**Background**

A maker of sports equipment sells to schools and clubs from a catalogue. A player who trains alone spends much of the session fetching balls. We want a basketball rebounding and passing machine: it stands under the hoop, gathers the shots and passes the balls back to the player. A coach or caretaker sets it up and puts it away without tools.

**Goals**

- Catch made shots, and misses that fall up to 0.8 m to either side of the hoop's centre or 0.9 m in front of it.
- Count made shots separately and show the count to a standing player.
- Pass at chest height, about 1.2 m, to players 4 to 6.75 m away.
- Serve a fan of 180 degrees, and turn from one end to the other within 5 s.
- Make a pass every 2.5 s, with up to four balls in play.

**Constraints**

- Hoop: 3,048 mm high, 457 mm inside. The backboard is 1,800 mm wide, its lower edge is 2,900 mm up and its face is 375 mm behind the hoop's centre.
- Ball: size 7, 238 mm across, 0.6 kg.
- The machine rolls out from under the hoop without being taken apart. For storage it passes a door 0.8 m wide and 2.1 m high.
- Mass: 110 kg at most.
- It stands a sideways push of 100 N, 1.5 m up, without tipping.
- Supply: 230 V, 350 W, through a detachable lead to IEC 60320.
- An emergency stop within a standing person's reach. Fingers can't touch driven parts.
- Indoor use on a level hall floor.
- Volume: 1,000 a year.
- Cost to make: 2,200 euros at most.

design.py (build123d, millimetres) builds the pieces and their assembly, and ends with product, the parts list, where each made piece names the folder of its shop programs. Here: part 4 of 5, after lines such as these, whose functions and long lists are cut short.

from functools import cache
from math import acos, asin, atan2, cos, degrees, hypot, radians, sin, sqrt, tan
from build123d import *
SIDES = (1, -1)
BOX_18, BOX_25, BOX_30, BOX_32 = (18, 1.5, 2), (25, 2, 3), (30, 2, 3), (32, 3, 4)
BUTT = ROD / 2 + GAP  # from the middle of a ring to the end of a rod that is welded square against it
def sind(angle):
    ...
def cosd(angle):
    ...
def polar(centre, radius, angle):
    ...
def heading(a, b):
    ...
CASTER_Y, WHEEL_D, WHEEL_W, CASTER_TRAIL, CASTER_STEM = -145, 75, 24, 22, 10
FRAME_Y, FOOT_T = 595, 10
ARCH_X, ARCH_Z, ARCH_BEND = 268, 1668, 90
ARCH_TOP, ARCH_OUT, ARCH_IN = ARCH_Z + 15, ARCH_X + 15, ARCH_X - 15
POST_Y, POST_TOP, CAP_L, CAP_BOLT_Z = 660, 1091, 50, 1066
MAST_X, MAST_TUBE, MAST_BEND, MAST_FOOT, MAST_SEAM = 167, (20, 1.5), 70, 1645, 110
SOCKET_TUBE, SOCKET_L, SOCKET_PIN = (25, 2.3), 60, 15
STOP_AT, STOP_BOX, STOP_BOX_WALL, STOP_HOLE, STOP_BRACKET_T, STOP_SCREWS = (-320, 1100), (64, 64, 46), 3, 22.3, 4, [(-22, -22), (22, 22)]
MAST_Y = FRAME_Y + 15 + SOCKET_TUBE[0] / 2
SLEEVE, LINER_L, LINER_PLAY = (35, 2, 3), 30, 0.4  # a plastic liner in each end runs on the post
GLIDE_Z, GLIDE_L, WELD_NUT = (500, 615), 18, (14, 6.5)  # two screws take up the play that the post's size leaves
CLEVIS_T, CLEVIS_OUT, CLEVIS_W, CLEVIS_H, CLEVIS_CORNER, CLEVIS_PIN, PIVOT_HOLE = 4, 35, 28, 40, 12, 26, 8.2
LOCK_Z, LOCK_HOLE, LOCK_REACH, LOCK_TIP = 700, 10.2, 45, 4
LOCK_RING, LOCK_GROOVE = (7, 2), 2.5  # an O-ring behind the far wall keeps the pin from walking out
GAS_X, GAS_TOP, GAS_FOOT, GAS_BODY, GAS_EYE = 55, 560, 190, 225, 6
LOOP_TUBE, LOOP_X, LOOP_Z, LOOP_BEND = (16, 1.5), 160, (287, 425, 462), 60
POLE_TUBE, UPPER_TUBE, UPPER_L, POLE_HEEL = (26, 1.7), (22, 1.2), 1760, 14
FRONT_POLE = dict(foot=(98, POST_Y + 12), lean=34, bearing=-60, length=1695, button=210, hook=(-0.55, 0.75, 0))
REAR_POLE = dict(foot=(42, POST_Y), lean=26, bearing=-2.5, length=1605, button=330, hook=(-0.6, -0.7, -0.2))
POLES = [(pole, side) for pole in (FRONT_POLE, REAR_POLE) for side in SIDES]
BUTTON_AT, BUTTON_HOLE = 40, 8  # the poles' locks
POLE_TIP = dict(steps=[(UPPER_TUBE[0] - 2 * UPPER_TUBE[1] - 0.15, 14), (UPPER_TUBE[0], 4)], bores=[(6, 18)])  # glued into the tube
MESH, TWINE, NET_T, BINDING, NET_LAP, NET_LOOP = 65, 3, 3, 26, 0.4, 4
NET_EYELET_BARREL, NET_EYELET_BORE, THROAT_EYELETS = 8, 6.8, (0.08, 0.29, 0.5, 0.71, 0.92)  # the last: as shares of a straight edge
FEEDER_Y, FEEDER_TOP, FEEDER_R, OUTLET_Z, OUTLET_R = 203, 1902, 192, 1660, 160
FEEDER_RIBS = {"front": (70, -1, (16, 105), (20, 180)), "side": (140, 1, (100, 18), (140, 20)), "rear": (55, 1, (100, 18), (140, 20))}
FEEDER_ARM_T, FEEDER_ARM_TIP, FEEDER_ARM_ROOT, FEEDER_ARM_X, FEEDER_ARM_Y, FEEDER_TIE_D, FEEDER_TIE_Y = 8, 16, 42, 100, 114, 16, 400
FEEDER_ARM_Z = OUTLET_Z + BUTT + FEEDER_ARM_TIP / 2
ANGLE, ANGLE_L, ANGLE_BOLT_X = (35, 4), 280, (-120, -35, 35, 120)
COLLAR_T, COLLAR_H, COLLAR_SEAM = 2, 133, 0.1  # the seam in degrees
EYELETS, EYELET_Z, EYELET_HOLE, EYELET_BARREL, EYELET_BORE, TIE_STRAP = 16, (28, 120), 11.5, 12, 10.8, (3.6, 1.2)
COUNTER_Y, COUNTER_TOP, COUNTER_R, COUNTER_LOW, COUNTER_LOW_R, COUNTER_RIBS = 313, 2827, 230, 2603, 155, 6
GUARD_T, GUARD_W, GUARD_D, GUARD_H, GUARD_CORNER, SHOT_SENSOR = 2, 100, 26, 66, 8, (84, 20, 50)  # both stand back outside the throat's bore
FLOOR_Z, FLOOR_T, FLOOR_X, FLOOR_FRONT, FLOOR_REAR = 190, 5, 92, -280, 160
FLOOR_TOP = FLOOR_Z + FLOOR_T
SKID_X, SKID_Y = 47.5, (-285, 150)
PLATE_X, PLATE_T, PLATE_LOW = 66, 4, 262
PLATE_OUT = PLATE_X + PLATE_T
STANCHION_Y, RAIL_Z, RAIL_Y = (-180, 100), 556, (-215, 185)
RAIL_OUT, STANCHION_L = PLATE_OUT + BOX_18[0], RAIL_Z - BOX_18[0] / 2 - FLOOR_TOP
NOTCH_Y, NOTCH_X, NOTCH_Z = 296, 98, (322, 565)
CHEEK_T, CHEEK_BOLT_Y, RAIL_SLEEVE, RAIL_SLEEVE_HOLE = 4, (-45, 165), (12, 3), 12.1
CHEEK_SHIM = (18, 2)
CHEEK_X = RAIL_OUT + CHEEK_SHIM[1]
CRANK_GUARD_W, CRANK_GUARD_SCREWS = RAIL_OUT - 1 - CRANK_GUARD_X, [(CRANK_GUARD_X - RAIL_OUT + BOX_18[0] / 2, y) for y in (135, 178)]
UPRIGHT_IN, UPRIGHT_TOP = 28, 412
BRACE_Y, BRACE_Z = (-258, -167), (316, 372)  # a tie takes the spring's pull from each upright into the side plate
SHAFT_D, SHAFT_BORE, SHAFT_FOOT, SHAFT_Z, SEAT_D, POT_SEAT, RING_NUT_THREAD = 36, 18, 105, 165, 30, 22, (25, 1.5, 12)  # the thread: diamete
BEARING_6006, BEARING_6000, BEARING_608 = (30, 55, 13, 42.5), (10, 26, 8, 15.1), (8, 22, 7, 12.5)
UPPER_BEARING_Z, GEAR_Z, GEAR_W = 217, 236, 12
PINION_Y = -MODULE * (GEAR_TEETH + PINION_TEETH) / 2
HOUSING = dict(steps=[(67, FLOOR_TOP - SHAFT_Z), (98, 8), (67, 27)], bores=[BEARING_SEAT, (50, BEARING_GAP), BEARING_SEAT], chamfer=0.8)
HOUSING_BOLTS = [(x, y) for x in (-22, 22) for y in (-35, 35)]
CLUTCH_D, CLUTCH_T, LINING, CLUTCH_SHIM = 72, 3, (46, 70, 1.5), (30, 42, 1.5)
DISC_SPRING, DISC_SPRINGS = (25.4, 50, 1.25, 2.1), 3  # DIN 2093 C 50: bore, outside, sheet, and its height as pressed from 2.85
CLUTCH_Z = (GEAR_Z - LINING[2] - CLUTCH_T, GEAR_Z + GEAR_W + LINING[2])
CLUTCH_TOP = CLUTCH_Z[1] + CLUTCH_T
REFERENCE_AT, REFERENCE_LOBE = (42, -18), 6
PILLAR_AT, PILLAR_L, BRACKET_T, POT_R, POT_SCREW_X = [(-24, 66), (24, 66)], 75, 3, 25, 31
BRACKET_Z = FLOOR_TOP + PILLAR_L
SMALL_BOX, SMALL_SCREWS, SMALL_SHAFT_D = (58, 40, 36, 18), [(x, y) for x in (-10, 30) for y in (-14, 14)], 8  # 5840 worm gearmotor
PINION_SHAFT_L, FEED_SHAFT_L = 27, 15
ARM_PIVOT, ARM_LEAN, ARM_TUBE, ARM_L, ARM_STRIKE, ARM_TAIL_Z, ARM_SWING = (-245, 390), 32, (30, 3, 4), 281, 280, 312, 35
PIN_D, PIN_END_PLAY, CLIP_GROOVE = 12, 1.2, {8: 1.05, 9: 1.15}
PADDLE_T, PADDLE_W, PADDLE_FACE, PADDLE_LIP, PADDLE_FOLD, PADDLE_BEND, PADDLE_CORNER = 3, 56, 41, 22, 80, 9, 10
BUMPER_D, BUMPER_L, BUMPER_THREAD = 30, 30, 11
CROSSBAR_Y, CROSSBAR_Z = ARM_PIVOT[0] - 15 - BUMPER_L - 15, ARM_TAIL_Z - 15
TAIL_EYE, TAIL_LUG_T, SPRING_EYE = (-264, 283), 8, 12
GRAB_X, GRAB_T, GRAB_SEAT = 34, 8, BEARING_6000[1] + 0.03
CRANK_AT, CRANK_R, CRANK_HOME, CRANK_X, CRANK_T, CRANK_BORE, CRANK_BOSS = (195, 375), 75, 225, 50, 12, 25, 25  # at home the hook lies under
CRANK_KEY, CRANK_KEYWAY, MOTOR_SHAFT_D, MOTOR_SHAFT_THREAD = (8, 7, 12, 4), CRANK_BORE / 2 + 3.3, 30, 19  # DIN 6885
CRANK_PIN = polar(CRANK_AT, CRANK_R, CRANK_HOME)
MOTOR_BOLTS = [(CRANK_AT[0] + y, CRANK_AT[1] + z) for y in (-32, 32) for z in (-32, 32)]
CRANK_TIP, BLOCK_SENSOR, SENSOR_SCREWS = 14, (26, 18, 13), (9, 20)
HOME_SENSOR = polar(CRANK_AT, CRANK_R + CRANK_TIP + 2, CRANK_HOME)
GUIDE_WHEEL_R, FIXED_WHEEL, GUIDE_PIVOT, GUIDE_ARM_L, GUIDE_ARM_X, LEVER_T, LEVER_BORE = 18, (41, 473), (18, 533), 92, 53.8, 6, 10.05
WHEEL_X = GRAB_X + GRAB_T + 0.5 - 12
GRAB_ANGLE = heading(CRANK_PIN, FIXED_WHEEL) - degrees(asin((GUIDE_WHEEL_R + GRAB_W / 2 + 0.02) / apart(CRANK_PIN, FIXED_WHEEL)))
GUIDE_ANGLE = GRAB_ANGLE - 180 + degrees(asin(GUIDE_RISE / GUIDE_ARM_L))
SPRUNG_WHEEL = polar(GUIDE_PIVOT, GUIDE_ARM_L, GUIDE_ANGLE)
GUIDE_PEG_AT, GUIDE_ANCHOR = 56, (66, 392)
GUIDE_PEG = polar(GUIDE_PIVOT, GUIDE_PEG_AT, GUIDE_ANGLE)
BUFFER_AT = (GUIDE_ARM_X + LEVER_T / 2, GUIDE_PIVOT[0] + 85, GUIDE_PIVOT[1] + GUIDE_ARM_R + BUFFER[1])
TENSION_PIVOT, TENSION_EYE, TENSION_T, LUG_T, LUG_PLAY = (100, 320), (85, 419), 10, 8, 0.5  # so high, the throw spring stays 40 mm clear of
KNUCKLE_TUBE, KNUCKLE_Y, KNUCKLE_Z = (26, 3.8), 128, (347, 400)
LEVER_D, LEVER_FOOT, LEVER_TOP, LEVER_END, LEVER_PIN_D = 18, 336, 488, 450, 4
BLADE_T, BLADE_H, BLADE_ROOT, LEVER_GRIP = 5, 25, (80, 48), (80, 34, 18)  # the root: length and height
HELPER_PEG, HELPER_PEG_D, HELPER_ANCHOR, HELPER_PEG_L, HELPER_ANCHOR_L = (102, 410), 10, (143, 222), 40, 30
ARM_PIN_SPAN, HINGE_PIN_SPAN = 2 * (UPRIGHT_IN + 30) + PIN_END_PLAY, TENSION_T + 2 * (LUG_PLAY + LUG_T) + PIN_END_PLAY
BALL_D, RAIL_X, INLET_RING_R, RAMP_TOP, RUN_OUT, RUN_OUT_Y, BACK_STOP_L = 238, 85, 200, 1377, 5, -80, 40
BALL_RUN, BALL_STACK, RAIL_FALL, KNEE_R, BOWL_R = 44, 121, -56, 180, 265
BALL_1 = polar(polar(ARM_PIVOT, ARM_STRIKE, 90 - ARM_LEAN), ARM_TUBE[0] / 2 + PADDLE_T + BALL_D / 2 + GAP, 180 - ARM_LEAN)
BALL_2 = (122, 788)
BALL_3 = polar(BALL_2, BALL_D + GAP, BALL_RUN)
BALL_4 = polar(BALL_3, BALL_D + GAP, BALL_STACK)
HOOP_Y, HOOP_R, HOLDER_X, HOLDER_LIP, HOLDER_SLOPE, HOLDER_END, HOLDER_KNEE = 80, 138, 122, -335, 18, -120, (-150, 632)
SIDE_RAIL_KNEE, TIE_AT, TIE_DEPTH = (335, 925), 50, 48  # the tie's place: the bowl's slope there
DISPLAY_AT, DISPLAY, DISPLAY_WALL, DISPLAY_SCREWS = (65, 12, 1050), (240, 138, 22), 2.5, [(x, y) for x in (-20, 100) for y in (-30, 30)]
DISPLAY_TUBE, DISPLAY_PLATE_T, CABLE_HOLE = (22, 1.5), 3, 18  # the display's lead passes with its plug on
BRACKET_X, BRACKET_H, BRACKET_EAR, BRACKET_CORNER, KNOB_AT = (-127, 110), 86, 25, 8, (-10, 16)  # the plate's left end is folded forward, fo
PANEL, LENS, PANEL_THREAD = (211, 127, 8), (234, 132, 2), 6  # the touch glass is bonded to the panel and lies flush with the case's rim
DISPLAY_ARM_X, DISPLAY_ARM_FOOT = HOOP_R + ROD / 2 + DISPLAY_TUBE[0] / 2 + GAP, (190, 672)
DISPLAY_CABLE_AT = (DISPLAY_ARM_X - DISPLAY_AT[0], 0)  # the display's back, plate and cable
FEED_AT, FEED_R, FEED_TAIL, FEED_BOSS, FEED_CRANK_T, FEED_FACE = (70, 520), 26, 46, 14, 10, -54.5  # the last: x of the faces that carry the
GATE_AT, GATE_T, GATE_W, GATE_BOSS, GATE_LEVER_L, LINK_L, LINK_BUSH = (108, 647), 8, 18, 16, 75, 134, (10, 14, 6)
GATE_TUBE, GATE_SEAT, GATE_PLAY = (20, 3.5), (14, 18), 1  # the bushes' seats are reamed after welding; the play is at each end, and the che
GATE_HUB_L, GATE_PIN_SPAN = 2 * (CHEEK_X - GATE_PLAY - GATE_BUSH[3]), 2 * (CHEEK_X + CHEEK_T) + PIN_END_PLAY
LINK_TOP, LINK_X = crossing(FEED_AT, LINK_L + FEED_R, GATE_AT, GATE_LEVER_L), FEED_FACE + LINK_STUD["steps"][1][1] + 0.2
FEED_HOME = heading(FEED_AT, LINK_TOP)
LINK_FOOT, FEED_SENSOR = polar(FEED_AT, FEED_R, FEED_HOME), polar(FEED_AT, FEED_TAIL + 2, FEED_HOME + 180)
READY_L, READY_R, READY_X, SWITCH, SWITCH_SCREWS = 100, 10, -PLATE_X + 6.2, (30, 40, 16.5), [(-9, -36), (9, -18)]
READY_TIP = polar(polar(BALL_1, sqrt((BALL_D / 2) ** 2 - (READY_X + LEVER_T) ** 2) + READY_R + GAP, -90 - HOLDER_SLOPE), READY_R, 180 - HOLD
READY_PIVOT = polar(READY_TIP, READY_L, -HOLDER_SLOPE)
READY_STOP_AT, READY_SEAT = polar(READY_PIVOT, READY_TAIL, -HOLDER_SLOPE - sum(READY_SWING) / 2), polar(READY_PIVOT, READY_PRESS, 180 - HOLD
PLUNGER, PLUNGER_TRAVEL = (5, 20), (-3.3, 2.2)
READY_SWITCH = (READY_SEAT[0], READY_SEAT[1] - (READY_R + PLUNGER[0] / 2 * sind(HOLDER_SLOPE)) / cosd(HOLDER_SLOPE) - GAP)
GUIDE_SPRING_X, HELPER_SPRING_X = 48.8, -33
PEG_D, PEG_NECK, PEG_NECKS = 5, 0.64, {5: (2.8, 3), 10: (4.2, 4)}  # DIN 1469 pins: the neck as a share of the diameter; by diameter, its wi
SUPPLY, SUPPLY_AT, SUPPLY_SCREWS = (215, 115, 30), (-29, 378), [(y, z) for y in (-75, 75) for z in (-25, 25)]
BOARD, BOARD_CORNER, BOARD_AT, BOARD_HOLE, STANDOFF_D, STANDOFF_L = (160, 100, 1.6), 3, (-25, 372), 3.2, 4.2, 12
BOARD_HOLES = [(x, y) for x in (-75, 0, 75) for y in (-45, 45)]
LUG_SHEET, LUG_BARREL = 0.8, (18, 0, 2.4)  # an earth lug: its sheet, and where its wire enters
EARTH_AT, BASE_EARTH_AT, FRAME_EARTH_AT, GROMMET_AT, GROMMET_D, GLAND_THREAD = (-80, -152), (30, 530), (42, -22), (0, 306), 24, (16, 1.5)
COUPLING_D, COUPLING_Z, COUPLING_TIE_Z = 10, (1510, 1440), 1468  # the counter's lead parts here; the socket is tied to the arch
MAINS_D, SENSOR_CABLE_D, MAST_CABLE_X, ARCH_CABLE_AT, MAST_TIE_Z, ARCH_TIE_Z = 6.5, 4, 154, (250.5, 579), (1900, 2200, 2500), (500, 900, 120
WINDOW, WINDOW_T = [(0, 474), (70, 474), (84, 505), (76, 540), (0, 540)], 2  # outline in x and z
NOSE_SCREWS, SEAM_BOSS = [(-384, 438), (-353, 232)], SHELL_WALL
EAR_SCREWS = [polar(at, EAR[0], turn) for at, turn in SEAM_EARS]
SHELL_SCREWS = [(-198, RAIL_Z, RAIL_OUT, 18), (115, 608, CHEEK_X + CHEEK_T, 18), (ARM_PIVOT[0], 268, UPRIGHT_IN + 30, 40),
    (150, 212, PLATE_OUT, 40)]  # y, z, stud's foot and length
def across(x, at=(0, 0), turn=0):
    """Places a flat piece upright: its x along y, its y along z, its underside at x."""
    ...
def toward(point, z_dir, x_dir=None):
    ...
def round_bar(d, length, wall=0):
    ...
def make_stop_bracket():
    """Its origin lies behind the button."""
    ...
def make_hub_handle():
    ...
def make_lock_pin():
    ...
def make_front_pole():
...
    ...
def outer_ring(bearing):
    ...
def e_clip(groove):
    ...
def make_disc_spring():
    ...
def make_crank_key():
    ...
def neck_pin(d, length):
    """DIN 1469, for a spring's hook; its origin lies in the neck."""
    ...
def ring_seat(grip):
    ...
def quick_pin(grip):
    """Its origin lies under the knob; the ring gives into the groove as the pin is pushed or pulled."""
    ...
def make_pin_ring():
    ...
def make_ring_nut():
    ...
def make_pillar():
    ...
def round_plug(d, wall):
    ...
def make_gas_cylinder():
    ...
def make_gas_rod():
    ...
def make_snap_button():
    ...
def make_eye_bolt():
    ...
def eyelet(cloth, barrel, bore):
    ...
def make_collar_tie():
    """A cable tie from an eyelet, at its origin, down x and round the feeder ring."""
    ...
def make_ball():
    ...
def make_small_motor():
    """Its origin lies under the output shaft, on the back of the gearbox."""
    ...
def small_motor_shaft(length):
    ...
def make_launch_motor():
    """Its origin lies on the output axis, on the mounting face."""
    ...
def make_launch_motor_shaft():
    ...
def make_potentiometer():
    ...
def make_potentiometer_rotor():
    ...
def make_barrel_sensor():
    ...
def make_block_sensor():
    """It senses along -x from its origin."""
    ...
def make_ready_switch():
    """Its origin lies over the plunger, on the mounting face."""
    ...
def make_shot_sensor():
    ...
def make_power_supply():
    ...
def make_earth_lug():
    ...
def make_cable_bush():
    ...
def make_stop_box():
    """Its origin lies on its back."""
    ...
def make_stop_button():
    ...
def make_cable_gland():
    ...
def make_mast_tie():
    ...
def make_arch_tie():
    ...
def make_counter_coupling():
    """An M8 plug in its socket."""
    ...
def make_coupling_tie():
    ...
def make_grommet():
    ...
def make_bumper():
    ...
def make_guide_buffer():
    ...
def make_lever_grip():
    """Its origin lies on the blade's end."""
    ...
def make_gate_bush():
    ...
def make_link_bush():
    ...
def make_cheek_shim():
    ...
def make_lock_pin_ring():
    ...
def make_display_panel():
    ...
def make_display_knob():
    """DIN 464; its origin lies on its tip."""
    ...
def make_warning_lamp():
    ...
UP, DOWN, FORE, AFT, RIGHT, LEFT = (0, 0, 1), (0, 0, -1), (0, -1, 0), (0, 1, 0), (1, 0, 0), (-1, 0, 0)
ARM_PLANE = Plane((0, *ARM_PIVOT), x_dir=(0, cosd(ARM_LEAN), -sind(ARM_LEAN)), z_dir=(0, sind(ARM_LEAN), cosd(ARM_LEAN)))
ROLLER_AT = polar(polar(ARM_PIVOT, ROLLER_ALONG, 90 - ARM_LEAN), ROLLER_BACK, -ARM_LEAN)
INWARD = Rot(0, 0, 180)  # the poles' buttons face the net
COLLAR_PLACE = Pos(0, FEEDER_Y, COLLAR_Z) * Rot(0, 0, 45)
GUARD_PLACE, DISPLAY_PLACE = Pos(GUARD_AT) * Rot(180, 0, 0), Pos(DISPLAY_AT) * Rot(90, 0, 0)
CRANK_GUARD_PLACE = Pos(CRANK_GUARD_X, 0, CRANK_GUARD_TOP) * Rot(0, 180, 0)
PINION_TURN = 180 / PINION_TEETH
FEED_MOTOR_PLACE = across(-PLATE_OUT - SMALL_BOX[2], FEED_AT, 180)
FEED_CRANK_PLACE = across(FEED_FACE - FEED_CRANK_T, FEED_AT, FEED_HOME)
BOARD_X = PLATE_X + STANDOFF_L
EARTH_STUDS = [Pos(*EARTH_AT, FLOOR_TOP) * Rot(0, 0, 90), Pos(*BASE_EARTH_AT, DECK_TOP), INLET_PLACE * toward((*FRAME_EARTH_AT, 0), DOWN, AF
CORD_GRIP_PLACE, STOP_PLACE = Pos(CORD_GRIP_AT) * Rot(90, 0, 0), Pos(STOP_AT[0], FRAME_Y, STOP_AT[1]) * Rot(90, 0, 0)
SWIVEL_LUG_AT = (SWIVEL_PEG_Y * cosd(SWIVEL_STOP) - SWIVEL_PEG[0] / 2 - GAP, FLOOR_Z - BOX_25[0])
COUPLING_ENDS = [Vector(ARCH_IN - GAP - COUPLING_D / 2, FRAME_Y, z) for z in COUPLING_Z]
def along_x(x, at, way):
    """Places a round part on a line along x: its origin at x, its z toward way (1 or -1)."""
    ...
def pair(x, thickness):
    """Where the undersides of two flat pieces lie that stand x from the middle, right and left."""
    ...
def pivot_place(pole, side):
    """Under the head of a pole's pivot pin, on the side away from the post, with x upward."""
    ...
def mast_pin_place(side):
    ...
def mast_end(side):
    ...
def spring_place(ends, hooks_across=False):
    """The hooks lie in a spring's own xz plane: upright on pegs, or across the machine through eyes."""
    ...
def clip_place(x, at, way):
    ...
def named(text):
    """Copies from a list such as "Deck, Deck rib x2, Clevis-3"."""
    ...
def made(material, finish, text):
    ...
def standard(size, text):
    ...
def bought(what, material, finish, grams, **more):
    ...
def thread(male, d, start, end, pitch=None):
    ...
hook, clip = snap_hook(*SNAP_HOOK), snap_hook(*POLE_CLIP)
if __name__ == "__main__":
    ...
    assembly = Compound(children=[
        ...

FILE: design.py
        Pos(0, POST_Y + SLEEVE[0] / 2 + LOOP_TUBE[0] / 2, LOOP_Z[0]) * make_hub_handle(),  # Hub handle-1
        along_x(SLEEVE[0] / 2 - LOCK_REACH, (POST_Y, LOCK_Z), 1) * make_lock_pin(),  # Lock pin-1
        along_x(SLEEVE[0] / 2 - LOCK_REACH + LOCK_TIP + LOCK_GROOVE / 2, (POST_Y, LOCK_Z), 1) * make_lock_pin_ring(),  # Lock pin ring-1
        *[Pos(side * GAS_X, POST_Y, GAS_TOP) * make_gas_cylinder() for side in SIDES],  # Gas cylinder
        *[Pos(side * GAS_X, POST_Y, GAS_FOOT) * make_gas_rod() for side in SIDES],  # Gas rod
        *[along_x(side * (GAS_X + GAS_EYE / 2), (POST_Y, z), side) * cap_screw(6, 20) for z in (GAS_TOP, GAS_FOOT) for side in SIDES],  # Gas screw
        *[pole_plane(FRONT_POLE, side).location * INWARD * make_front_pole() for side in SIDES],  # Front pole
        *[pole_plane(REAR_POLE, side).location * INWARD * make_rear_pole() for side in SIDES],  # Rear pole
        *[pivot_place(*pole) * quick_pin(CLEVIS_OUT) for pole in POLES],  # Pole pin
        *[pivot_place(*pole) * ring_seat(CLEVIS_OUT) * make_pin_ring() for pole in POLES],  # Pole pin ring
        *[upper_plane(*pole).location * INWARD * make_upper_pole() for pole in POLES],  # Upper pole
        *[upper_plane(*pole, BUTTON_AT).location * INWARD * make_snap_button() for pole in POLES],  # Snap button
        *[upper_plane(*pole, UPPER_L - POLE_TIP["steps"][0][1]).location * make_pole_tip() for pole in POLES],  # Pole tip
        *[eye_plane(*pole).location * make_eye_bolt() for pole in POLES],  # Eye bolt
        *[hook_plane(*pole).location * hook for pole in POLES],  # Snap hook
        *[clip_plane(side).location * clip for side in SIDES],  # Pole clip
        Pos() * make_net(),  # Net-1
        *[place * eyelet(NET_T, NET_EYELET_BARREL, NET_EYELET_BORE) for place in net_eyelet_places()],  # Net eyelet
        COLLAR_PLACE * make_collar(),  # Collar-1
        *[COLLAR_PLACE * place * eyelet(COLLAR_T, EYELET_BARREL, EYELET_BORE) for place in eyelet_places()],  # Eyelet
        *[COLLAR_PLACE * place * make_collar_tie() for place in eyelet_places()[:EYELETS:2]],  # Collar tie
        Pos(0, FEEDER_Y, FEEDER_TOP) * make_feeder_ring(),  # Feeder ring-1
        Pos(0, 0, OUTLET_Z) * make_outlet_ring(),  # Outlet ring-1
        *[Pos(side * FEEDER_RIBS["front"][0], 0, OUTLET_Z) * make_front_rib() for side in SIDES],  # Front rib
        *[Pos(side * FEEDER_RIBS["side"][0], 0, OUTLET_Z) * make_side_rib() for side in SIDES],  # Side rib
        *[Pos(side * FEEDER_RIBS["rear"][0], 0, OUTLET_Z) * make_rear_rib() for side in SIDES],  # Rear rib
        *[across(side * FEEDER_ARM_X, (ANGLE_FACE, ARCH_TOP + ANGLE[1])) * make_feeder_arm() for side in SIDES],  # Feeder arm
        along_x(FEEDER_ARM_T / 2 - FEEDER_ARM_X, (FEEDER_TIE_Y, FEEDER_ARM_Z), 1) * make_feeder_tie(),  # Feeder tie-1
        toward(STAY_TOP, STAY_FOOT - STAY_TOP) * Pos(0, 0, BUTT) * make_feeder_stay(),  # Feeder stay-1
        along_x(0, (ANGLE_FACE, ARCH_TOP + ANGLE[1]), -1) * make_feeder_angle(),  # Feeder angle-1
        *[Pos(x, FRAME_Y, ARCH_TOP + ANGLE[1]) * cap_screw(6, 45) for x in ANGLE_BOLT_X],  # Feeder bolt
        *[Pos(x, FRAME_Y, ARCH_TOP - BOX_30[0]) * Rot(180, 0, 0) * lock_nut(6) for x in ANGLE_BOLT_X],  # Feeder nut
        Pos(0, COUNTER_Y, COUNTER_TOP) * make_counter_ring(),  # Counter ring-1
        Pos(0, COUNTER_Y, COUNTER_LOW) * make_counter_throat(),  # Counter throat-1
        *[Pos(0, COUNTER_Y, COUNTER_LOW) * Rot(0, 0, 360 * k / COUNTER_RIBS + 30) * toward((COUNTER_LOW_R, 0, 0), BASKET_RIB) * Pos(0, 0, BUTT) * make_counter_rib() for k in range(COUNTER_RIBS)],  # Counter rib
        Pos(MAST_X, MAST_Y, MAST_FOOT) * make_mast(),  # Mast-1
        Pos(-MAST_X, MAST_Y, MAST_FOOT) * make_left_mast(),  # Left mast-1
        *[mast_pin_place(side) * quick_pin(SOCKET_TUBE[0]) for side in SIDES],  # Mast pin
        *[mast_pin_place(side) * ring_seat(SOCKET_TUBE[0]) * make_pin_ring() for side in SIDES],  # Mast pin ring
        toward(COUPLING_ENDS[0], COUPLING_ENDS[1] - COUPLING_ENDS[0]) * make_counter_coupling(),  # Counter coupling-1
        *[Pos(MAST_X, MAST_Y, z) * Rot(0, 0, 180) * make_mast_tie() for z in MAST_TIE_Z],  # Mast tie
        *[Pos(side * ARCH_X, FRAME_Y, z) * make_arch_tie() for side in SIDES for z in ARCH_TIE_Z if side > 0 or z < STOP_AT[1]],  # Arch tie
        Pos(ARCH_X, FRAME_Y, COUPLING_TIE_Z) * make_coupling_tie(),  # Coupling tie-1
        *[mast_end(side) * round_plug(*MAST_TUBE) for side in SIDES],  # Mast plug
        GUARD_PLACE * make_sensor_guard(),  # Sensor guard-1
        GUARD_PLACE * Pos(0, 0, GUARD_T) * make_shot_sensor(),  # Shot sensor-1
        *[GUARD_PLACE * Pos(*at) * Rot(180, 0, 0) * round_screw(4, 10) for at in GUARD_SCREWS],  # Guard screw
        Pos(0, 0, FLOOR_Z) * make_floor(),  # Floor-1
        *[toward((side * SKID_X, SKID_Y[0], FLOOR_Z - BOX_25[0] / 2), AFT, RIGHT) * make_skid() for side in SIDES],  # Skid
        *[across(side * SKID_X, SWIVEL_LUG_AT) * make_swivel_lug() for side in SIDES],  # Swivel lug
        *[Pos(side * (UPRIGHT_IN + 15), ARM_PIVOT[0], FLOOR_TOP) * make_upright() for side in SIDES],  # Upright
        *[across(x, (sum(BRACE_Y) / 2, sum(BRACE_Z) / 2)) * make_upright_tie() for x in (UPRIGHT_IN + BOX_30[0], -PLATE_X)],  # Upright tie
        *[Pos(side * (PLATE_OUT + BOX_18[0] / 2), y, FLOOR_TOP) * make_stanchion() for y in STANCHION_Y for side in SIDES],  # Stanchion
        *[toward((side * (PLATE_OUT + BOX_18[0] / 2), RAIL_Y[0], RAIL_Z), AFT, RIGHT) * make_top_rail() for side in SIDES],  # Top rail
        *[along_x(side * PLATE_OUT, at, side) * make_rail_sleeve() for at in CHEEK_BOLTS for side in SIDES],  # Rail sleeve
        across(PLATE_X) * make_crank_plate(),  # Crank plate-1
        across(-PLATE_OUT) * make_feed_plate(),  # Feed plate-1
        Pos(0, NOTCH_Y + PLATE_T, 0) * Rot(90, 0, 0) * make_notch_plate(),  # Notch plate-1
        *[across(x, TENSION_PIVOT) * make_tension_lug() for x in pair(TENSION_T / 2 + LUG_PLAY, LUG_T)],  # Tension lug
        *[along_x(side * x, (y, z), side) * make_short_stud() for y, z, x, _ in SHELL_SCREWS[:2] for side in SIDES],  # Short stud
        *[along_x(side * x, (y, z), side) * make_long_stud() for y, z, x, _ in SHELL_SCREWS[2:] for side in SIDES],  # Long stud
        along_x(PLATE_OUT, FIXED_WHEEL, -1) * make_wheel_stud(),  # Wheel stud-1
        *[along_x(side * PLATE_OUT, at, -side) * make_lever_stud() for side, at in zip(SIDES, (GUIDE_PIVOT, READY_PIVOT))],  # Lever stud
        along_x(GUIDE_SPRING_X, GUIDE_ANCHOR, 1) * neck_pin(PEG_D, 24),  # Spring anchor-1
        along_x(HELPER_SPRING_X, HELPER_ANCHOR, 1) * neck_pin(HELPER_PEG_D, HELPER_ANCHOR_L),  # Helper anchor-1
        Pos(0, 0, SHAFT_Z) * make_bearing_housing(),  # Bearing housing-1
        *[Pos(*at, FLOOR_TOP + HOUSING["steps"][1][1]) * cap_screw(6, 20) for at in HOUSING_BOLTS],  # Housing bolt
        *[Pos(*at, FLOOR_Z) * Rot(180, 0, 0) * lock_nut(6) for at in HOUSING_BOLTS],  # Housing nut
        *[Pos(0, 0, z) * outer_ring(BEARING_6006) for z in (SHAFT_Z, UPPER_BEARING_Z)],  # Swivel outer ring
        *[Pos(0, 0, z) * inner_ring(BEARING_6006) for z in (SHAFT_Z, UPPER_BEARING_Z)],  # Swivel inner ring
        Pos(0, 0, SHAFT_Z + BEARING_6006[2]) * make_bearing_spacer(),  # Bearing spacer-1
        Pos(0, 0, CLUTCH_Z[0] - CLUTCH_SHIM[2]) * plain_ring(*CLUTCH_SHIM),  # Clutch shim-1
        *[Pos(0, 0, z) * make_clutch_plate() for z in CLUTCH_Z],  # Clutch plate
        *[Pos(0, 0, z) * make_clutch_lining() for z in (GEAR_Z - LINING[2], GEAR_Z + GEAR_W)],  # Clutch lining
        Pos(0, 0, GEAR_Z) * make_fixed_gear(),  # Fixed gear-1
        *[Pos(0, 0, CLUTCH_TOP + (k + k % 2) * DISC_SPRING[3]) * Rot(180 * (k % 2), 0, 0) * make_disc_spring() for k in range(DISC_SPRINGS)],  # Disc spring
        Pos(0, 0, CLUTCH_TOP + DISC_SPRINGS * DISC_SPRING[3]) * make_ring_nut(),  # Ring nut-1
        Pos(0, PINION_Y, FLOOR_TOP) * make_small_motor(),  # Swivel motor-1
        Pos(0, PINION_Y, FLOOR_TOP + SMALL_BOX[2]) * Rot(0, 0, PINION_TURN - 90) * small_motor_shaft(PINION_SHAFT_L),  # Swivel motor shaft-1
        *[Pos(x, PINION_Y + y, FLOOR_TOP + SMALL_BOX[2]) * round_screw(4, 40) for x, y in SMALL_SCREWS],  # Swivel motor screw
        Pos(0, PINION_Y, GEAR_Z) * Rot(0, 0, PINION_TURN - 90) * make_pinion(),  # Pinion-1
        Pos(0, PINION_Y, GEAR_Z) * Rot(0, 0, PINION_TURN - 90) * along_x(SMALL_SHAFT_D / 2 - 1 + 8, (0, PINION_SCREW_Z), 1) * set_screw(5, 8),  # Pinion screw-1
        *[Pos(*at, FLOOR_TOP) * make_pillar() for at in PILLAR_AT],  # Pillar
        Pos(0, 0, BRACKET_Z) * make_pot_bracket(),  # Pot bracket-1
        *[Pos(*at, BRACKET_Z + BRACKET_T) * round_screw(5, 10) for at in PILLAR_AT],  # Bracket screw
        Pos(0, 0, BRACKET_Z + BRACKET_T) * make_potentiometer(),  # Potentiometer-1
        Pos(0, 0, BRACKET_Z + BRACKET_T + 0.5) * make_potentiometer_rotor(),  # Potentiometer rotor-1
        *[Pos(side * POT_SCREW_X, 0, BRACKET_Z + BRACKET_T + 3) * round_screw(3, 6) for side in SIDES],  # Pot screw
        Pos(*REFERENCE_AT, CLUTCH_TOP + 1.5) * make_barrel_sensor(),  # Reference sensor-1
        Pos(*REFERENCE_AT, BRACKET_Z + BRACKET_T) * make_sensor_nut(),  # Sensor nut-1
        ARM_PLANE.location * make_launch_arm(),  # Launch arm-1
        along_x(-25, ARM_PIVOT, 1) * make_arm_hub(),  # Arm hub-1
        *[along_x(side * 10, ARM_PIVOT, side) * make_arm_bush() for side in SIDES],  # Arm bush
        along_x(-ARM_PIN_SPAN / 2 - 3 - CLIP_GROOVE[9], ARM_PIVOT, 1) * make_arm_pin(),  # Arm pin-1
        *[clip_place(side * ARM_PIN_SPAN / 2, ARM_PIVOT, side) * e_clip(9) for side in SIDES],  # Arm clip
        along_x(0, (CROSSBAR_Y, CROSSBAR_Z), 1) * make_arm_crossbar(),  # Arm crossbar-1
        across(0, TAIL_EYE) * make_tail_lug(),  # Tail lug-1
        *[toward((side * (UPRIGHT_IN + 15), CROSSBAR_Y + 15, CROSSBAR_Z), AFT) * make_bumper() for side in SIDES],  # Bumper
        *[toward((side * (UPRIGHT_IN + 15), CROSSBAR_Y - 15, CROSSBAR_Z), FORE) * round_screw(8, 40) for side in SIDES],  # Bumper screw
        along_x(-15, ROLLER_AT, 1) * make_roller_boss(),  # Roller boss-1
        along_x(GRAB_X + 0.5, ROLLER_AT, 1) * plain_ring(*BEARING_608[:3]),  # Grab roller-1
        along_x(GRAB_X + 7.5, ROLLER_AT, 1) * cap_screw(8, 25),  # Roller screw-1
        ARM_PLANE.location * toward((-ARM_TUBE[0] / 2 - PADDLE_T, 0, ARM_L), RIGHT, UP) * make_strike_paddle(),  # Strike paddle-1
        across(PLATE_OUT, CRANK_AT) * make_launch_motor(),  # Launch motor-1
        across(CRANK_X + 0.3, CRANK_AT, CRANK_HOME) * make_launch_motor_shaft(),  # Launch motor shaft-1
        *[along_x(PLATE_X, at, -1) * round_screw(6, 16) for at in MOTOR_BOLTS],  # Launch motor screw
        across(CRANK_X + 0.3, CRANK_AT, CRANK_HOME) * toward((CRANK_BORE / 2 - CRANK_KEY[3], 0, CRANK_KEY[2] / 2), RIGHT, UP) * make_crank_key(),  # Crank key-1
        across(CRANK_X, CRANK_AT, CRANK_HOME) * make_crank(),  # Crank-1
        along_x(CRANK_X, CRANK_AT, -1) * plain_ring(8.4, 30, 2),  # Crank washer-1
        along_x(CRANK_X - 2, CRANK_AT, -1) * round_screw(8, 16),  # Crank screw-1
        along_x(GRAB_X + GRAB_T, CRANK_PIN, 1) * make_crank_spacer(),  # Crank spacer-1
        along_x(GRAB_X, CRANK_PIN, 1) * inner_ring(BEARING_6000),  # Crank inner ring-1
        along_x(GRAB_X, CRANK_PIN, 1) * outer_ring(BEARING_6000),  # Crank outer ring-1
        along_x(GRAB_X, CRANK_PIN, -1) * plain_ring(10, 14, 2),  # Crank shim-1
        along_x(GRAB_X - 2, CRANK_PIN, -1) * cap_screw(10, 30),  # Crank pin-1
        across(GRAB_X, CRANK_PIN, GRAB_ANGLE) * make_grab_arm(),  # Grab arm-1
        *[along_x(WHEEL_X, at, 1) * make_guide_wheel() for at in (FIXED_WHEEL, SPRUNG_WHEEL)],  # Guide wheel
        *[clip_place(WHEEL_X - 0.2, at, -1) * e_clip(8) for at in (FIXED_WHEEL, SPRUNG_WHEEL)],  # Wheel clip
        across(GUIDE_ARM_X, GUIDE_PIVOT, GUIDE_ANGLE) * make_guide_arm(),  # Guide arm-1
        along_x(GUIDE_ARM_X + LEVER_T, SPRUNG_WHEEL, -1) * make_short_wheel_stud(),  # Short wheel stud-1
        Pos(BUFFER_AT) * make_buffer_lug(),  # Buffer lug-1
        Pos(BUFFER_AT) * make_guide_buffer(),  # Guide buffer-1
        along_x(GUIDE_SPRING_X, GUIDE_PEG, 1) * neck_pin(PEG_D, 14),  # Guide peg-1
        *[clip_place(side * (GUIDE_ARM_X - 0.2), at, -side) * e_clip(8) for side, at in zip(SIDES, (GUIDE_PIVOT, READY_PIVOT))],  # Lever clip
        *[across(x, at, turn) * make_block_sensor() for x, at, turn in ((PLATE_X - BLOCK_SENSOR[2], HOME_SENSOR, CRANK_HOME), (-PLATE_X, FEED_SENSOR, FEED_HOME + 180))],  # Home sensor
        *[along_x(side * (PLATE_X - BLOCK_SENSOR[2]), at, -side) * round_screw(3, 16) for side, places in zip(SIDES, (CRANK_SENSOR_SCREWS, FEED_SENSOR_SCREWS)) for at in places],  # Sensor screw
        across(0, TENSION_PIVOT) * make_tensioner(),  # Tensioner-1
        along_x(HELPER_SPRING_X, HELPER_PEG, 1) * neck_pin(HELPER_PEG_D, HELPER_PEG_L),  # Helper peg-1
        Pos(0, KNUCKLE_Y, KNUCKLE_Z[0]) * make_knuckle(),  # Knuckle-1
        along_x(-HINGE_PIN_SPAN / 2 - 3 - CLIP_GROOVE[9], TENSION_PIVOT, 1) * make_hinge_pin(),  # Hinge pin-1
        *[clip_place(side * HINGE_PIN_SPAN / 2, TENSION_PIVOT, side) * e_clip(9) for side in SIDES],  # Hinge clip
        Pos(0, KNUCKLE_Y, LEVER_FOOT) * make_lever_post(),  # Lever post-1
        across(0, (KNUCKLE_Y, LEVER_TOP)) * make_distance_lever(),  # Distance lever-1
        *[along_x(-13, (KNUCKLE_Y, z), 1) * round_bar(LEVER_PIN_D, 26) for z in LEVER_PINS],  # Lever pin
        toward((0, LEVER_END, LEVER_TOP - BLADE_H / 2), AFT, UP) * make_lever_grip(),  # Lever grip-1
        spring_place(THROW_ENDS, hooks_across=True) * make_throw_spring(),  # Throw spring-1
        spring_place(HELPER_ENDS) * make_helper_spring(),  # Helper spring-1
        spring_place(GUIDE_ENDS) * make_guide_spring(),  # Guide spring-1
        FEED_MOTOR_PLACE * make_small_motor(),  # Feed motor-1
        across(-PLATE_OUT, FEED_AT, FEED_HOME + 90) * small_motor_shaft(FEED_SHAFT_L),  # Feed motor shaft-1
        *[FEED_MOTOR_PLACE * Pos(*at) * Rot(180, 0, 0) * round_screw(4, 40) for at in SMALL_SCREWS],  # Feed motor screw
        FEED_CRANK_PLACE * make_feed_crank(),  # Feed crank-1
        FEED_CRANK_PLACE * toward((0, SMALL_SHAFT_D / 2 - 1 + 10, FEED_CRANK_T / 2), AFT) * set_screw(5, 10),  # Feed crank screw-1
        *[along_x(FEED_FACE - LEVER_T, at, 1) * make_link_stud() for at in (LINK_FOOT, LINK_TOP)],  # Link stud
        across(LINK_X, LINK_FOOT, FEED_HOME) * make_gate_link(),  # Gate link-1
        *[along_x(LINK_X, at, 1) * make_link_bush() for at in (LINK_FOOT, LINK_TOP)],  # Link bush
        *[clip_place(LINK_X + LEVER_T + 0.2, at, 1) * e_clip(8) for at in (LINK_FOOT, LINK_TOP)],  # Link clip

        along_x(-GATE_HUB_L / 2, GATE_AT, 1) * make_gate_hub(),  # Gate hub-1
        *[along_x(side * (CHEEK_X - GATE_PLAY), GATE_AT, -side) * make_gate_bush() for side in SIDES],  # Gate bush
        across(0, GATE_AT) * make_gate(),  # Gate-1
        across(FEED_FACE - LEVER_T, GATE_AT, heading(GATE_AT, LINK_TOP)) * make_gate_lever(),  # Gate lever-1
        along_x(-GATE_PIN_SPAN / 2 - 3 - CLIP_GROOVE[9], GATE_AT, 1) * make_gate_pin(),  # Gate pin-1
        *[clip_place(side * GATE_PIN_SPAN / 2, GATE_AT, side) * e_clip(9) for side in SIDES],  # Gate clip
        across(READY_X, READY_PIVOT, heading(READY_PIVOT, READY_TIP)) * make_ready_lever(),  # Ready lever-1
        along_x(-PLATE_OUT, READY_STOP_AT, 1) * make_ready_stop(),  # Ready stop-1
        across(-PLATE_X, READY_SWITCH) * make_ready_switch(),  # Ready switch-1
        toward((SWITCH[2] / 2 - PLATE_X, *READY_SWITCH), DOWN) * round_bar(*PLUNGER),  # Ready plunger-1
        *[along_x(SWITCH[2] - PLATE_X, at, 1) * round_screw(3, 20) for at in from_point(READY_SWITCH, SWITCH_SCREWS)],  # Switch screw
        along_x(-PLATE_OUT, SUPPLY_AT, -1) * make_power_supply(),  # Power supply-1
        *[along_x(-PLATE_X, at, 1) * round_screw(4, 8) for at in from_point(SUPPLY_AT, SUPPLY_SCREWS)],  # Supply screw
        *[along_x(PLATE_X, at, 1) * plain_ring(3, STANDOFF_D, STANDOFF_L) for at in from_point(BOARD_AT, BOARD_HOLES)],  # Standoff
        across(BOARD_X, BOARD_AT) * make_control_board(),  # Control board-1
        *[along_x(BOARD_X + BOARD[2], at, 1) * round_screw(3, 6) for at in from_point(BOARD_AT, BOARD_HOLES)],  # Board screw
        along_x(PLATE_X - 2, GROMMET_AT, 1) * make_grommet(),  # Grommet-1
        *[place * make_cable_gland() for place in (along_x(-PLATE_OUT, GROMMET_AT, -1), CORD_GRIP_PLACE)],  # Cable gland
        *[place * plain_ring(5.3, 10, 1) for place in EARTH_STUDS],  # Earth lock washer
        *[place * Pos(0, 0, 1) * make_earth_lug() for place in EARTH_STUDS],  # Earth lug
        *[place * Pos(0, 0, 1 + LUG_SHEET) * round_screw(5, 8) for place in EARTH_STUDS],  # Earth screw
        STOP_PLACE * Pos(0, 0, -STOP_BRACKET_T) * make_stop_bracket(),  # Stop bracket-1
        STOP_PLACE * make_stop_box(),  # Stop box-1
        STOP_PLACE * Pos(0, 0, STOP_BOX_WALL) * make_stop_button(),  # Stop button-1
        *[STOP_PLACE * Pos(*at, -STOP_BRACKET_T) * Rot(180, 0, 0) * round_screw(4, 10) for at in STOP_SCREWS],  # Stop screw
        CRANK_GUARD_PLACE * make_crank_guard(),  # Crank guard-1
        *[CRANK_GUARD_PLACE * Pos(*at) * Rot(180, 0, 0) * round_screw(4.2, 9.5) for at in CRANK_GUARD_SCREWS],  # Crank guard screw
        *[across(x) * make_ramp_cheek() for x in pair(CHEEK_X, CHEEK_T)],  # Ramp cheek
        *[across(x, at) * make_cheek_shim() for at in CHEEK_BOLTS for x in pair(RAIL_OUT, CHEEK_SHIM[1])],  # Cheek shim
        *[along_x(side * (CHEEK_X + CHEEK_T), at, side) * round_screw(6, 16) for at in CHEEK_BOLTS for side in SIDES],  # Cheek bolt
        Pos(0, 0, RAMP_TOP) * make_inlet_ring(),  # Inlet ring-1
        *[Pos(side * RAIL_X, 0, 0) * make_rear_rail() for side in SIDES],  # Rear rail
        *[Pos(side * RAIL_X, 0, 0) * make_front_rail() for side in SIDES],  # Front rail
        Pos() * make_right_rail(),  # Right rail-1
        Pos() * make_left_rail(),  # Left rail-1
        Pos(0, HOOP_Y, HOOP_Z) * Rot(90, 0, HOOP_GAP - 90) * make_ramp_hoop(),  # Ramp hoop-1
        toward((0, *TIE_PLACE), (0, *polar((0, 0), 1, TIE_AT - 90)), RIGHT) * make_ramp_tie(),  # Ramp tie-1
        *[toward((side * RAIL_X, *HOLDER_RAIL[0]), (0, -cosd(HOLDER_SLOPE), sind(HOLDER_SLOPE))) * make_holder_rail() for side in SIDES],  # Holder rail
        Pos() * make_holder_bow(),  # Holder bow-1
        Pos(0, BOW_FRONT[0] - BUTT, 0) * Rot(90, 0, 0) * make_holder_lip(),  # Holder lip-1
        Pos() * make_display_arm(),  # Display arm-1
        DISPLAY_PLACE * Pos(0, 0, -DISPLAY_PLATE_T) * make_display_plate(),  # Display plate-1
        DISPLAY_PLACE * make_display_case(),  # Display case-1
        *[place * make_cable_bush() for place in (DISPLAY_PLACE * toward((*DISPLAY_CABLE_AT, DISPLAY_WALL + 1), DOWN), along_x(CHEEK_X - 1, DISPLAY_ARM_FOOT, 1))],  # Cable bush
        DISPLAY_PLACE * Pos(0, 0, PANEL_Z) * make_display_panel(),  # Display panel-1
        DISPLAY_PLACE * toward((0.15 - DISPLAY[0] / 2, KNOB_AT[0], KNOB_AT[1] - DISPLAY_PLATE_T), LEFT) * make_display_knob(),  # Display knob-1
        *[DISPLAY_PLACE * Pos(*at, -DISPLAY_PLATE_T) * Rot(180, 0, 0) * round_screw(3, 20) for at in DISPLAY_SCREWS],  # Display screw
        Pos() * make_right_shell(),  # Right shell-1
        Pos() * make_left_shell(),  # Left shell-1
        *[along_x(side * floor, (y, z), side) * round_screw(5, 16) for y, z, _, floor in shell_seats()[len(NOSE_SCREWS):] for side in SIDES],  # Shell screw
        *[along_x(SEAM_BOSS, at, 1) * round_screw(5, 16) for at in NOSE_SCREWS + EAR_SCREWS],  # Seam screw
        *[along_x(-SEAM_BOSS, at, -1) * lock_nut(5) for at in NOSE_SCREWS + EAR_SCREWS],  # Seam nut
        WINDOW_PLANE.location * make_nose_window(),  # Nose window-1
        WINDOW_PLANE.location * Pos(40, 0, WINDOW_T) * make_warning_lamp(),  # Warning lamp-1
        *[Pos(0, *at) * Rot(turn, 0, 0) * Rot(0, 90, 0) * Rot(0, 0, 90) * make_ball() for at, turn in ((BALL_1, 0), (BALL_2, 70), (BALL_3, 20), (BALL_4, 110))],  # Ball
    ])

    BLACK, ZINC, STEEL = "black paint", "zinc steel", "mild steel S235"
    CORNERS = ("front right", "front left", "rear right", "rear left")
    LOWER_POLES = "Front pole x2, Rear pole x2"
    SWIVEL_CASTER, RIGID_CASTER, GAS_SPRING = "swivel caster 75 with brake, M10 stem", "rigid caster 75, plate 60 x 60 with holes 45 x 45", "gas spring 6/15, 140 stroke, 100 N, with eyes"
    SWIVEL_MOTOR, FEED_MOTOR = [f"worm-geared DC motor 5840 with through holes and D shaft 8 x {length}, 24 V 20 W, {rating}"
        for length, rating in ((PINION_SHAFT_L, "27 rpm, 3.5 N m"), (FEED_SHAFT_L, "50 rpm, 2.5 N m"))]
    LAUNCH_MOTOR, POT = "worm-geared DC motor 24 V 200 W, 60:1, 40 rpm, 36 N m", "hollow-shaft potentiometer 10 k, bore 22 with a flat"
    HANGER, LIMIT_SWITCH = "net hanger: eye bolt M6 with a captive snap hook 4 x 64", "snap switch 24 V 1 A with an overtravel plunger, trips at 1.5 N after 0.5 mm, 5.5 mm of travel"
    STOP_STATION = "emergency stop button 40, latching, one opening contact 24 V 3 A, in its box 64 x 64 x 46"
    THROW = (0, -cosd(ARM_LEAN), sind(ARM_LEAN))
    UP_THE_CHUTE = [0, *polar((0, 0), -600, RAIL_FALL)]
    POLE_PIN, MAST_PIN = [f"quick-release pin 8, grip {grip}, with a knob and a spring ring" for grip in (CLEVIS_OUT, SOCKET_TUBE[0])]
    PAST_THE_HOOK = [[0, 0, 80], [0, -100, 0], [0, 0, 120], [0, -115, 0], [0, 0, 210]]
    BALL_WAYS = {2: [[0, *polar((0, 0), BALL_D, BALL_RUN)], [0, 0, 40], UP_THE_CHUTE], 3: [[0, 0, 40], UP_THE_CHUTE], 4: [UP_THE_CHUTE]}

    product = {
        "name": "Basketball rebounding and passing machine",
        "yearly": 1000,
        "pieces": {
            **made(STEEL, BLACK, "Deck, Deck rib, Shaft plate, Swivel peg, Swivel lug, Cord tab, Lead pan, Arch gusset, Stop bracket, Buffer lug, Ready stop, Feeder arm, Caster boss, Caster pad, Frame spacer, Cross tube, Stow peg, Bolt sleeve, Arch, Arch sleeve, Cross bar, Guide rail, Guide plate, Centre arm, Strut, Strut handle, Strut grip, Post cap, "
                   "Mast socket, Inlet bracket, Post foot, Centre post, Post boss, Hub sleeve, Hub plate, Hub bar, Sleeve boss, Clevis, Hub handle, Feeder ring, Outlet ring, Front rib, "
                   "Side rib, Rear rib, Feeder tie, Feeder stay, Feeder angle, Counter ring, Counter throat, Counter rib, Sensor guard, Floor, Skid, Upright, Upright tie, Stanchion, Top rail, Rail sleeve, Crank guard, "
                   "Crank plate, Feed plate, Notch plate, Short stud, Long stud, Wheel stud, Lever stud, Ramp cheek, Inlet ring, Rear rail, Front rail, Right rail, Left rail, Ramp hoop, "
                   "Ramp tie, Holder rail, Holder bow, Holder lip, Display arm, Display plate, Feed crank, Link stud, Gate hub, Gate lever"),
            **made("structural steel S355", BLACK, "Front bow, Rear bow, Swivel shaft, Cord hook, Lock pin, Mast, Left mast, Tension lug, Front pole, Rear pole, Upper pole, Launch arm, Arm hub, Arm crossbar, Tail lug, Roller boss, Strike paddle, Gate"),
            **made("structural steel S355", ZINC, "Tensioner, Knuckle, Lever post, Distance lever, Crank, Clutch plate"),
            **made(STEEL, ZINC, "Pot bracket, Guide arm, Short wheel stud, Gate link, Ready lever, Crank spacer, Bearing spacer"),
            **made("steel C45", "blackened steel", "Fixed gear, Pinion, Grab arm"),
            **made("hardened shaft steel", "steel", "Arm pin, Hinge pin, Gate pin"),
            **made("aluminium 6061-T6", "aluminium", "Bearing housing, Pole tip"),
            **made("phosphor bronze", "bronze", "Arm bush"),
            **made("acetal (POM)", "white plastic", "Guide wheel"),
            **made("spring steel", "steel", "Throw spring, Helper spring, Guide spring"),
            **made("fabric", "black fabric", "Collar"),
            **made("PC-ABS V0", "#8b8e98 plastic", "Right shell, Left shell"),
            **made("ABS", "black plastic", "Display case"),
            **made("PC", "#15151a plastic", "Nose window"),
            **made("FR4", "green", "Control board"),
            **standard("ISO4762 M10x30", "Crank pin"),
            **standard("ISO4762 M8x60", "Frame bolt"),
            **standard("ISO4762 M8x50", "Bow bolt"),
            **standard("ISO4762 M8x25", "Roller screw"),
            **standard("ISO4762 M6x45", "Feeder bolt"),
            **standard("ISO4762 M6x20", "Gas screw, Housing bolt"),
            **standard("ISO4017 M8x45", "Cap bolt"),
            **standard("ISO7380 M8x16", "Crank screw"),
            **standard("ISO7380 M8x40", "Bumper screw"),
            **standard("ISO7380 M6x16", "Launch motor screw, Cheek bolt"),
            **standard("ISO7380 M6x12", "Caster screw"),
            **standard("ISO7380 M5x16", "Shell screw, Seam screw"),
            **standard("ISO7380 M5x10", "Bracket screw"),
            **standard("ISO7380 M5x8", "Earth screw"),
            **standard("ISO7045 M4x40", "Swivel motor screw, Feed motor screw"),
            **standard("ISO7045 M4x10", "Guard screw, Stop screw"),
            **standard("ISO7045 M4x8", "Supply screw, Clip screw, Pan screw"),
            **standard("ISO7045 M3x20", "Switch screw, Display screw"),
            **standard("ISO7045 M3x16", "Sensor screw"),
            **standard("ISO7045 M3x8", "Inlet screw"),
            **standard("ISO7045 M3x6", "Pot screw, Board screw"),
            **standard("TAPPING 4.2x9.5", "Crank guard screw"),
            **standard("ISO4026 M5x8", "Pinion screw"),
            **standard("ISO4026 M5x10", "Feed crank screw"),
            **standard("ISO7040 M8", "Frame nut, Cap nut"),
            **standard("ISO4035 M8", "Glide nut"),
            **standard("ISO7040 M6", "Feeder nut, Housing nut"),
            **standard("ISO7040 M5", "Seam nut"),
            **standard("ISO4035 M8x1", "Sensor nut"),
            **standard("DIN6799 9", "Arm clip, Hinge clip, Gate clip"),
            **standard("DIN6799 8", "Wheel clip, Lever clip, Link clip"),
            **standard("ISO2338 4x26", "Lever pin"),
            **standard("GLAND M16", "Cable gland"),
            **standard("ORING 7x2", "Lock pin ring"),
            **standard("STANDOFF M3x12", "Standoff"),
            **{name: bought("sealed ball bearing 6006-2RS, 30 x 55 x 13", "steel", "steel", grams) for name, grams in (("Swivel outer ring", 70), ("Swivel inner ring", 50))},
            **standard("BEARING 6000", "Crank outer ring, Crank inner ring"),
            **standard("BEARING 608", "Grab roller"),
            **{name: bought(f"grooved pin with neck DIN 1469 {d} x {length}", "steel", "steel", round(0.006 * d * d * length, 1)) for name, d, length in (
                ("Guide peg", PEG_D, 14), ("Spring anchor", PEG_D, 24), ("Helper anchor", HELPER_PEG_D, HELPER_ANCHOR_L), ("Helper peg", HELPER_PEG_D, HELPER_PEG_L))},
            "Earth lock washer": bought("serrated lock washer DIN 6798 A 5.3", "steel", ZINC, 0.3),
            "Earth lug": bought("crimp ring terminal M5, 1.5 mm2", "copper", "steel", 1),
            "Cable bush": bought("nylon cable bush 18", "PA6", "black plastic", 0.6),
            "Shaft bush": bought("nylon cable bush 18, short", "PA6", "black plastic", 0.7),
            "Cable clip": bought("P-clip 10, rubber lined", "steel", ZINC, 5),
            "Crank washer": bought("mudguard washer 8.4 x 30 x 2", "steel", ZINC, 10),
            "Crank shim": bought("shim DIN 988 10 x 14 x 2", "steel", "steel", 1),
            "Cheek shim": bought("slotted shim washer for M6, 18 x 18 x 2 (0.5 to 3.5 to suit)", "steel", ZINC, 4),
            "Clutch shim": bought("shim DIN 988 30 x 42 x 1.5", "steel", "steel", 8),
            "Clutch lining": bought("friction washer 46 x 70 x 1.5, organic, dry", "bakelite", "#5a4a3a plastic", 6),
            "Disc spring": bought("disc spring DIN 2093 C 50, 50 x 25.4 x 1.25", "spring steel", "blackened steel", 14),
            "Crank key": bought("parallel key DIN 6885 B 8 x 7 x 12", "steel", "steel", 5),
            "Ring nut": bought("lock nut KMK 5, M25 x 1.5", "steel", "steel", 40, threads=[thread(False, RING_NUT_THREAD[0], (0, 0, 0), (0, 0, 9), RING_NUT_THREAD[1])]),
            "Pole pin": bought(POLE_PIN, "steel", ZINC, 24),
            "Pole pin ring": bought(POLE_PIN, "spring steel", "steel", 0.13, flexible=True),
            "Mast pin": bought(MAST_PIN, "steel", ZINC, 20),
            "Mast pin ring": bought(MAST_PIN, "spring steel", "steel", 0.13, flexible=True),
            "Counter coupling": bought("keyed sensor plug and socket M8, 3 poles, 30 V 3 A, moulded on their leads", "PA6", "black plastic", 12),
            "Pillar": bought("hexagon spacer M5 x 75, male and female", "steel", ZINC, 31,
                threads=[thread(True, 5, (0, 0, 0), (0, 0, -FLOOR_T)), thread(False, 5, (0, 0, PILLAR_L), (0, 0, PILLAR_L - 10))]),
            "Eye bolt": bought(HANGER, "steel", "chrome", 15, threads=[thread(True, 6, (0, 0, 0), (0, 0, -13))]),
            "Snap hook": bought(HANGER, "steel", "chrome", 14),
            "Pole clip": bought("wire spring clip 4 x 114", "spring steel", "chrome", 25, flexible=True),
            "Snap button": bought("snap button, V spring clip for 22 tube", "spring steel", "chrome", 5, flexible=True),
            "Eyelet": bought("eyelet 12 with washer", "brass", "chrome", 1.5),
            "Net eyelet": bought("eyelet 8 with washer", "brass", "chrome", 1),
            "Sleeve liner": bought("telescope liner for square tube 35 x 2 on 25", "PA6", "black plastic", 14),
            "Round plug": bought("ribbed tube plug 26", "LDPE", "black plastic", 4),
            "Large plug": bought("ribbed tube plug 30 x 30", "LDPE", "black plastic", 5),
            "Small plug": bought("ribbed tube plug 25 x 25", "LDPE", "black plastic", 4),
            "Post plug": bought("ribbed tube plug 25 x 25", "LDPE", "black plastic", 4),
            "Arm plug": bought("ribbed tube plug 50 x 30", "LDPE", "black plastic", 8),
            "Mast plug": bought("ribbed tube plug 20", "LDPE", "black plastic", 2),
            "Display knob": bought("knurled thumb screw DIN 464 M4 x 10", "steel", "blackened steel", 8, threads=[thread(True, 4, (0, 0, 10), (0, 0, 0))]),
            "Glide screw": bought("glide screw M8 with a nylon tip", "steel", ZINC, 9, threads=[thread(True, 8, (0, 0, 0), (0, 0, -GLIDE_L))]),
            "Weld nut": bought("weld nut DIN 929 M8", "steel", BLACK, 6, threads=[thread(False, 8, (0, 0, 0), (0, 0, WELD_NUT[1]))]),
            "Lever grip": bought("push-on grip for flat bar 25 x 5, 80 long", "PVC", "black plastic", 45),
            "Gate bush": bought("flanged plain bush 12 x 14 x 15, self-lubricating", "PA6", "#3b4048 plastic", 1),
            "Link bush": bought("sintered bronze bush 10 x 14 x 6, oiled", "phosphor bronze", "bronze", 3),
            "Bumper": bought("urethane bumper 30 x 30, 80 Shore A, 250 N/mm, M8 female", "rubber", "#d8b23a rubber", 32, threads=[thread(False, 8, (0, 0, 0), (0, 0, BUMPER_THREAD))]),
            "Guide buffer": bought("urethane buffer 16 x 20, 80 Shore A, 110 N/mm, M5 stud", "rubber", "#d8b23a rubber", 8, threads=[thread(True, 5, (0, 0, 0), (0, 0, 8))]),
            "Grommet": bought("cable grommet 24 x 4", "rubber", "black rubber", 3),
            "Caster stem": bought(SWIVEL_CASTER, "steel", "chrome", 85, threads=[thread(True, CASTER_STEM, (0, 0, 0), (0, 0, 11))]),
            "Caster fork": bought(SWIVEL_CASTER, "steel", "chrome", 190),
            "Front wheel": bought(SWIVEL_CASTER, "PA6", "#1b1b1d plastic", 110),
            "Rigid fork": bought(RIGID_CASTER, "steel", "chrome", 190),
            "Rear wheel": bought(RIGID_CASTER, "PA6", "#1b1b1d plastic", 110),
            "Gas cylinder": bought(GAS_SPRING, "steel", BLACK, 120),
            "Gas rod": bought(GAS_SPRING, "steel", "chrome", 45),
            "Net": bought("knotted nylon sports netting, 65 mm mesh, cut to size, seamed and edged with tape", "fabric", "black fabric", 1460),
            "Collar tie": bought("cable tie 3.6 x 140", "PA6", "black plastic", 0.6, flexible=True),
            "Mast tie": bought("releasable cable tie 3.6 x 140", "PA6", "black plastic", 0.6, flexible=True),
            **{name: bought("cable tie 3.6 x 200", "PA6", "black plastic", 0.9, flexible=True) for name in ("Arch tie", "Coupling tie")},
            "Ball": bought("basketball, size 7", "rubber", "#c9521f rubber", 600, prop=True),
            "Swivel motor": bought(SWIVEL_MOTOR, "zinc", "steel", 350),
            "Swivel motor shaft": bought(SWIVEL_MOTOR, "steel", "steel", 19),
            "Feed motor": bought(FEED_MOTOR, "zinc", "steel", 350),
            "Feed motor shaft": bought(FEED_MOTOR, "steel", "steel", 19),
            "Launch motor": bought(LAUNCH_MOTOR, "aluminium", "#3b4048 paint", 3900,
                threads=[thread(False, 6, (y - CRANK_AT[0], z - CRANK_AT[1], 0), (y - CRANK_AT[0], z - CRANK_AT[1], 14)) for y, z in MOTOR_BOLTS]),
            "Launch motor shaft": bought(LAUNCH_MOTOR, "steel", "steel", 355, threads=[thread(False, 8, (0, 0, 0), (0, 0, MOTOR_SHAFT_THREAD))]),
            "Potentiometer": bought(POT, "PA6", "#1f4f9c plastic", 25),
            "Potentiometer rotor": bought(POT, "PA6", "black plastic", 5),
            "Reference sensor": bought("inductive sensor M8 x 1, 24 V", "brass", "chrome", 12, threads=[thread(True, 8, (0, 0, 32), (0, 0, 0), 1)]),
            "Home sensor": bought("inductive block sensor 24 V", "PBT", "#e0a81e plastic", 15),
            "Ready switch": bought(LIMIT_SWITCH, "PBT", "#2c2c30 plastic", 27),
            "Ready plunger": bought(LIMIT_SWITCH, "steel", "steel", 3),
            "Shot sensor": bought("diffuse photoelectric sensor 24 V with background suppression, 0 to 250 mm", "ABS", "black plastic", 80, threads=[thread(False, 4, (*at, 0), (*at, 10)) for at in GUARD_SCREWS]),
            "Power supply": bought("enclosed power supply 100-240 V to 24 V 350 W, 200% peak for 5 s, with fan and terminal cover", "aluminium", "aluminium", 760,
                threads=[thread(False, 4, (*at, 0), (*at, 6)) for at in SUPPLY_SCREWS]),
            "Power inlet": bought("appliance inlet IEC 60320 C14 250 V with two-pole switch, 5 A fuse and boot", "PA6", "black plastic", 45),
            "Stop box": bought(STOP_STATION, "PC", "#e0b81e plastic", 85, threads=[thread(False, 4, (*at, 0), (*at, 8)) for at in STOP_SCREWS]),
            "Stop button": bought(STOP_STATION, "PA6", "#c0281e plastic", 45),
            "Display panel": bought("9 inch serial display module with bonded capacitive touch glass 234 x 132, 24 V 5 W", "glass", "#23262e plastic", 380,
                threads=[thread(False, 3, (*at, 0), (*at, PANEL_THREAD)) for at in DISPLAY_SCREWS]),
            "Warning lamp": bought("self-adhesive LED module, red, 24 V 0.5 W", "PC", "#c0281e plastic", 6),
        },
        "bodies": {
            "frame": named("Deck"),
            "launcher": named("Floor, Skid x2, Swivel lug x2, Buffer lug, Guide buffer, Ready stop, Upright x2, Upright tie x2, Stanchion x4, Top rail x2, Rail sleeve x4, Crank guard, Crank guard screw x2, Crank plate, Feed plate, Notch plate, Tension lug x2, Short stud x4, Long stud x4, Wheel stud, Lever stud x2, "
                              "Spring anchor, Helper anchor, Bearing housing, Housing bolt x4, Housing nut x4, Swivel outer ring x2, Swivel motor, Swivel motor screw x4, Pillar x2, Pot bracket, "
                              "Bracket screw x2, Potentiometer, Pot screw x2, Reference sensor, Sensor nut, Arm pin, Arm clip x2, Launch motor, Launch motor screw x4, Wheel clip-1, Lever clip x2, "
                              "Home sensor x2, Sensor screw x4, Hinge pin, Hinge clip x2, Throw spring, Helper spring, Guide spring, Feed motor, Feed motor screw x4, "
                              "Gate pin, Gate clip x2, Ready switch, Switch screw x2, Power supply, Supply screw x4, Standoff x6, Control board, Board screw x6, Grommet, Cable gland, Cable bush x2, "
                              "Earth lock washer, Earth lug, Earth screw, Ramp cheek x2, Cheek shim x4, Cheek bolt x4, Inlet ring, Rear rail x2, Front rail x2, Right rail, Left rail, Ramp hoop, Ramp tie, "
                              "Holder rail x2, Holder bow, Holder lip, Display arm, Display plate, Display knob, Display case, Display panel, Display screw x4, Right shell, Left shell, Shell screw x8, "
                              "Seam screw x4, Seam nut x4, Nose window, Warning lamp, Ball-3, Ball-4"),
            "pinion": named("Pinion, Pinion screw, Swivel motor shaft"),
            "crank": named("Crank, Launch motor shaft, Crank key, Crank washer, Crank screw, Crank spacer, Crank inner ring, Crank shim, Crank pin"),
            "grab arm": named("Grab arm, Crank outer ring"),
            "fixed wheel": named("Guide wheel-1"),
            "guide arm": named("Guide arm, Short wheel stud, Guide peg, Wheel clip-2"),
            "sprung wheel": named("Guide wheel-2"),
            "launch arm": named("Launch arm, Arm hub, Arm bush x2, Arm crossbar, Bolt sleeve-5, Bolt sleeve-6, Tail lug, Bumper x2, Bumper screw x2, Roller boss, Grab roller, Roller screw, Strike paddle"),
            "tensioner": named("Tensioner, Helper peg, Knuckle"),
            "distance lever": named("Lever post, Distance lever, Lever pin x2, Lever grip"),
            "feed crank": named("Feed crank, Feed crank screw, Feed motor shaft, Link stud-1, Link clip-1"),
            "gate link": named("Gate link, Link bush x2"),
            "gate": named("Gate, Gate hub, Gate bush x2, Gate lever, Link stud-2, Link clip-2"),
            "ready lever": named("Ready lever"),
            "plunger": named("Ready plunger"),
            "ball": named("Ball-1"),
            "next ball": named("Ball-2"),
            "hub": named("Hub sleeve, Hub plate, Hub bar x2, Sleeve boss x2, Clevis x4, Hub handle, Gas cylinder x2, Gas screw x2, Pole pin x4, Pole pin ring x4, Sleeve liner x2, Weld nut x2, Glide screw x2, Glide nut x2"),
            "lock pin": named("Lock pin, Lock pin ring"),
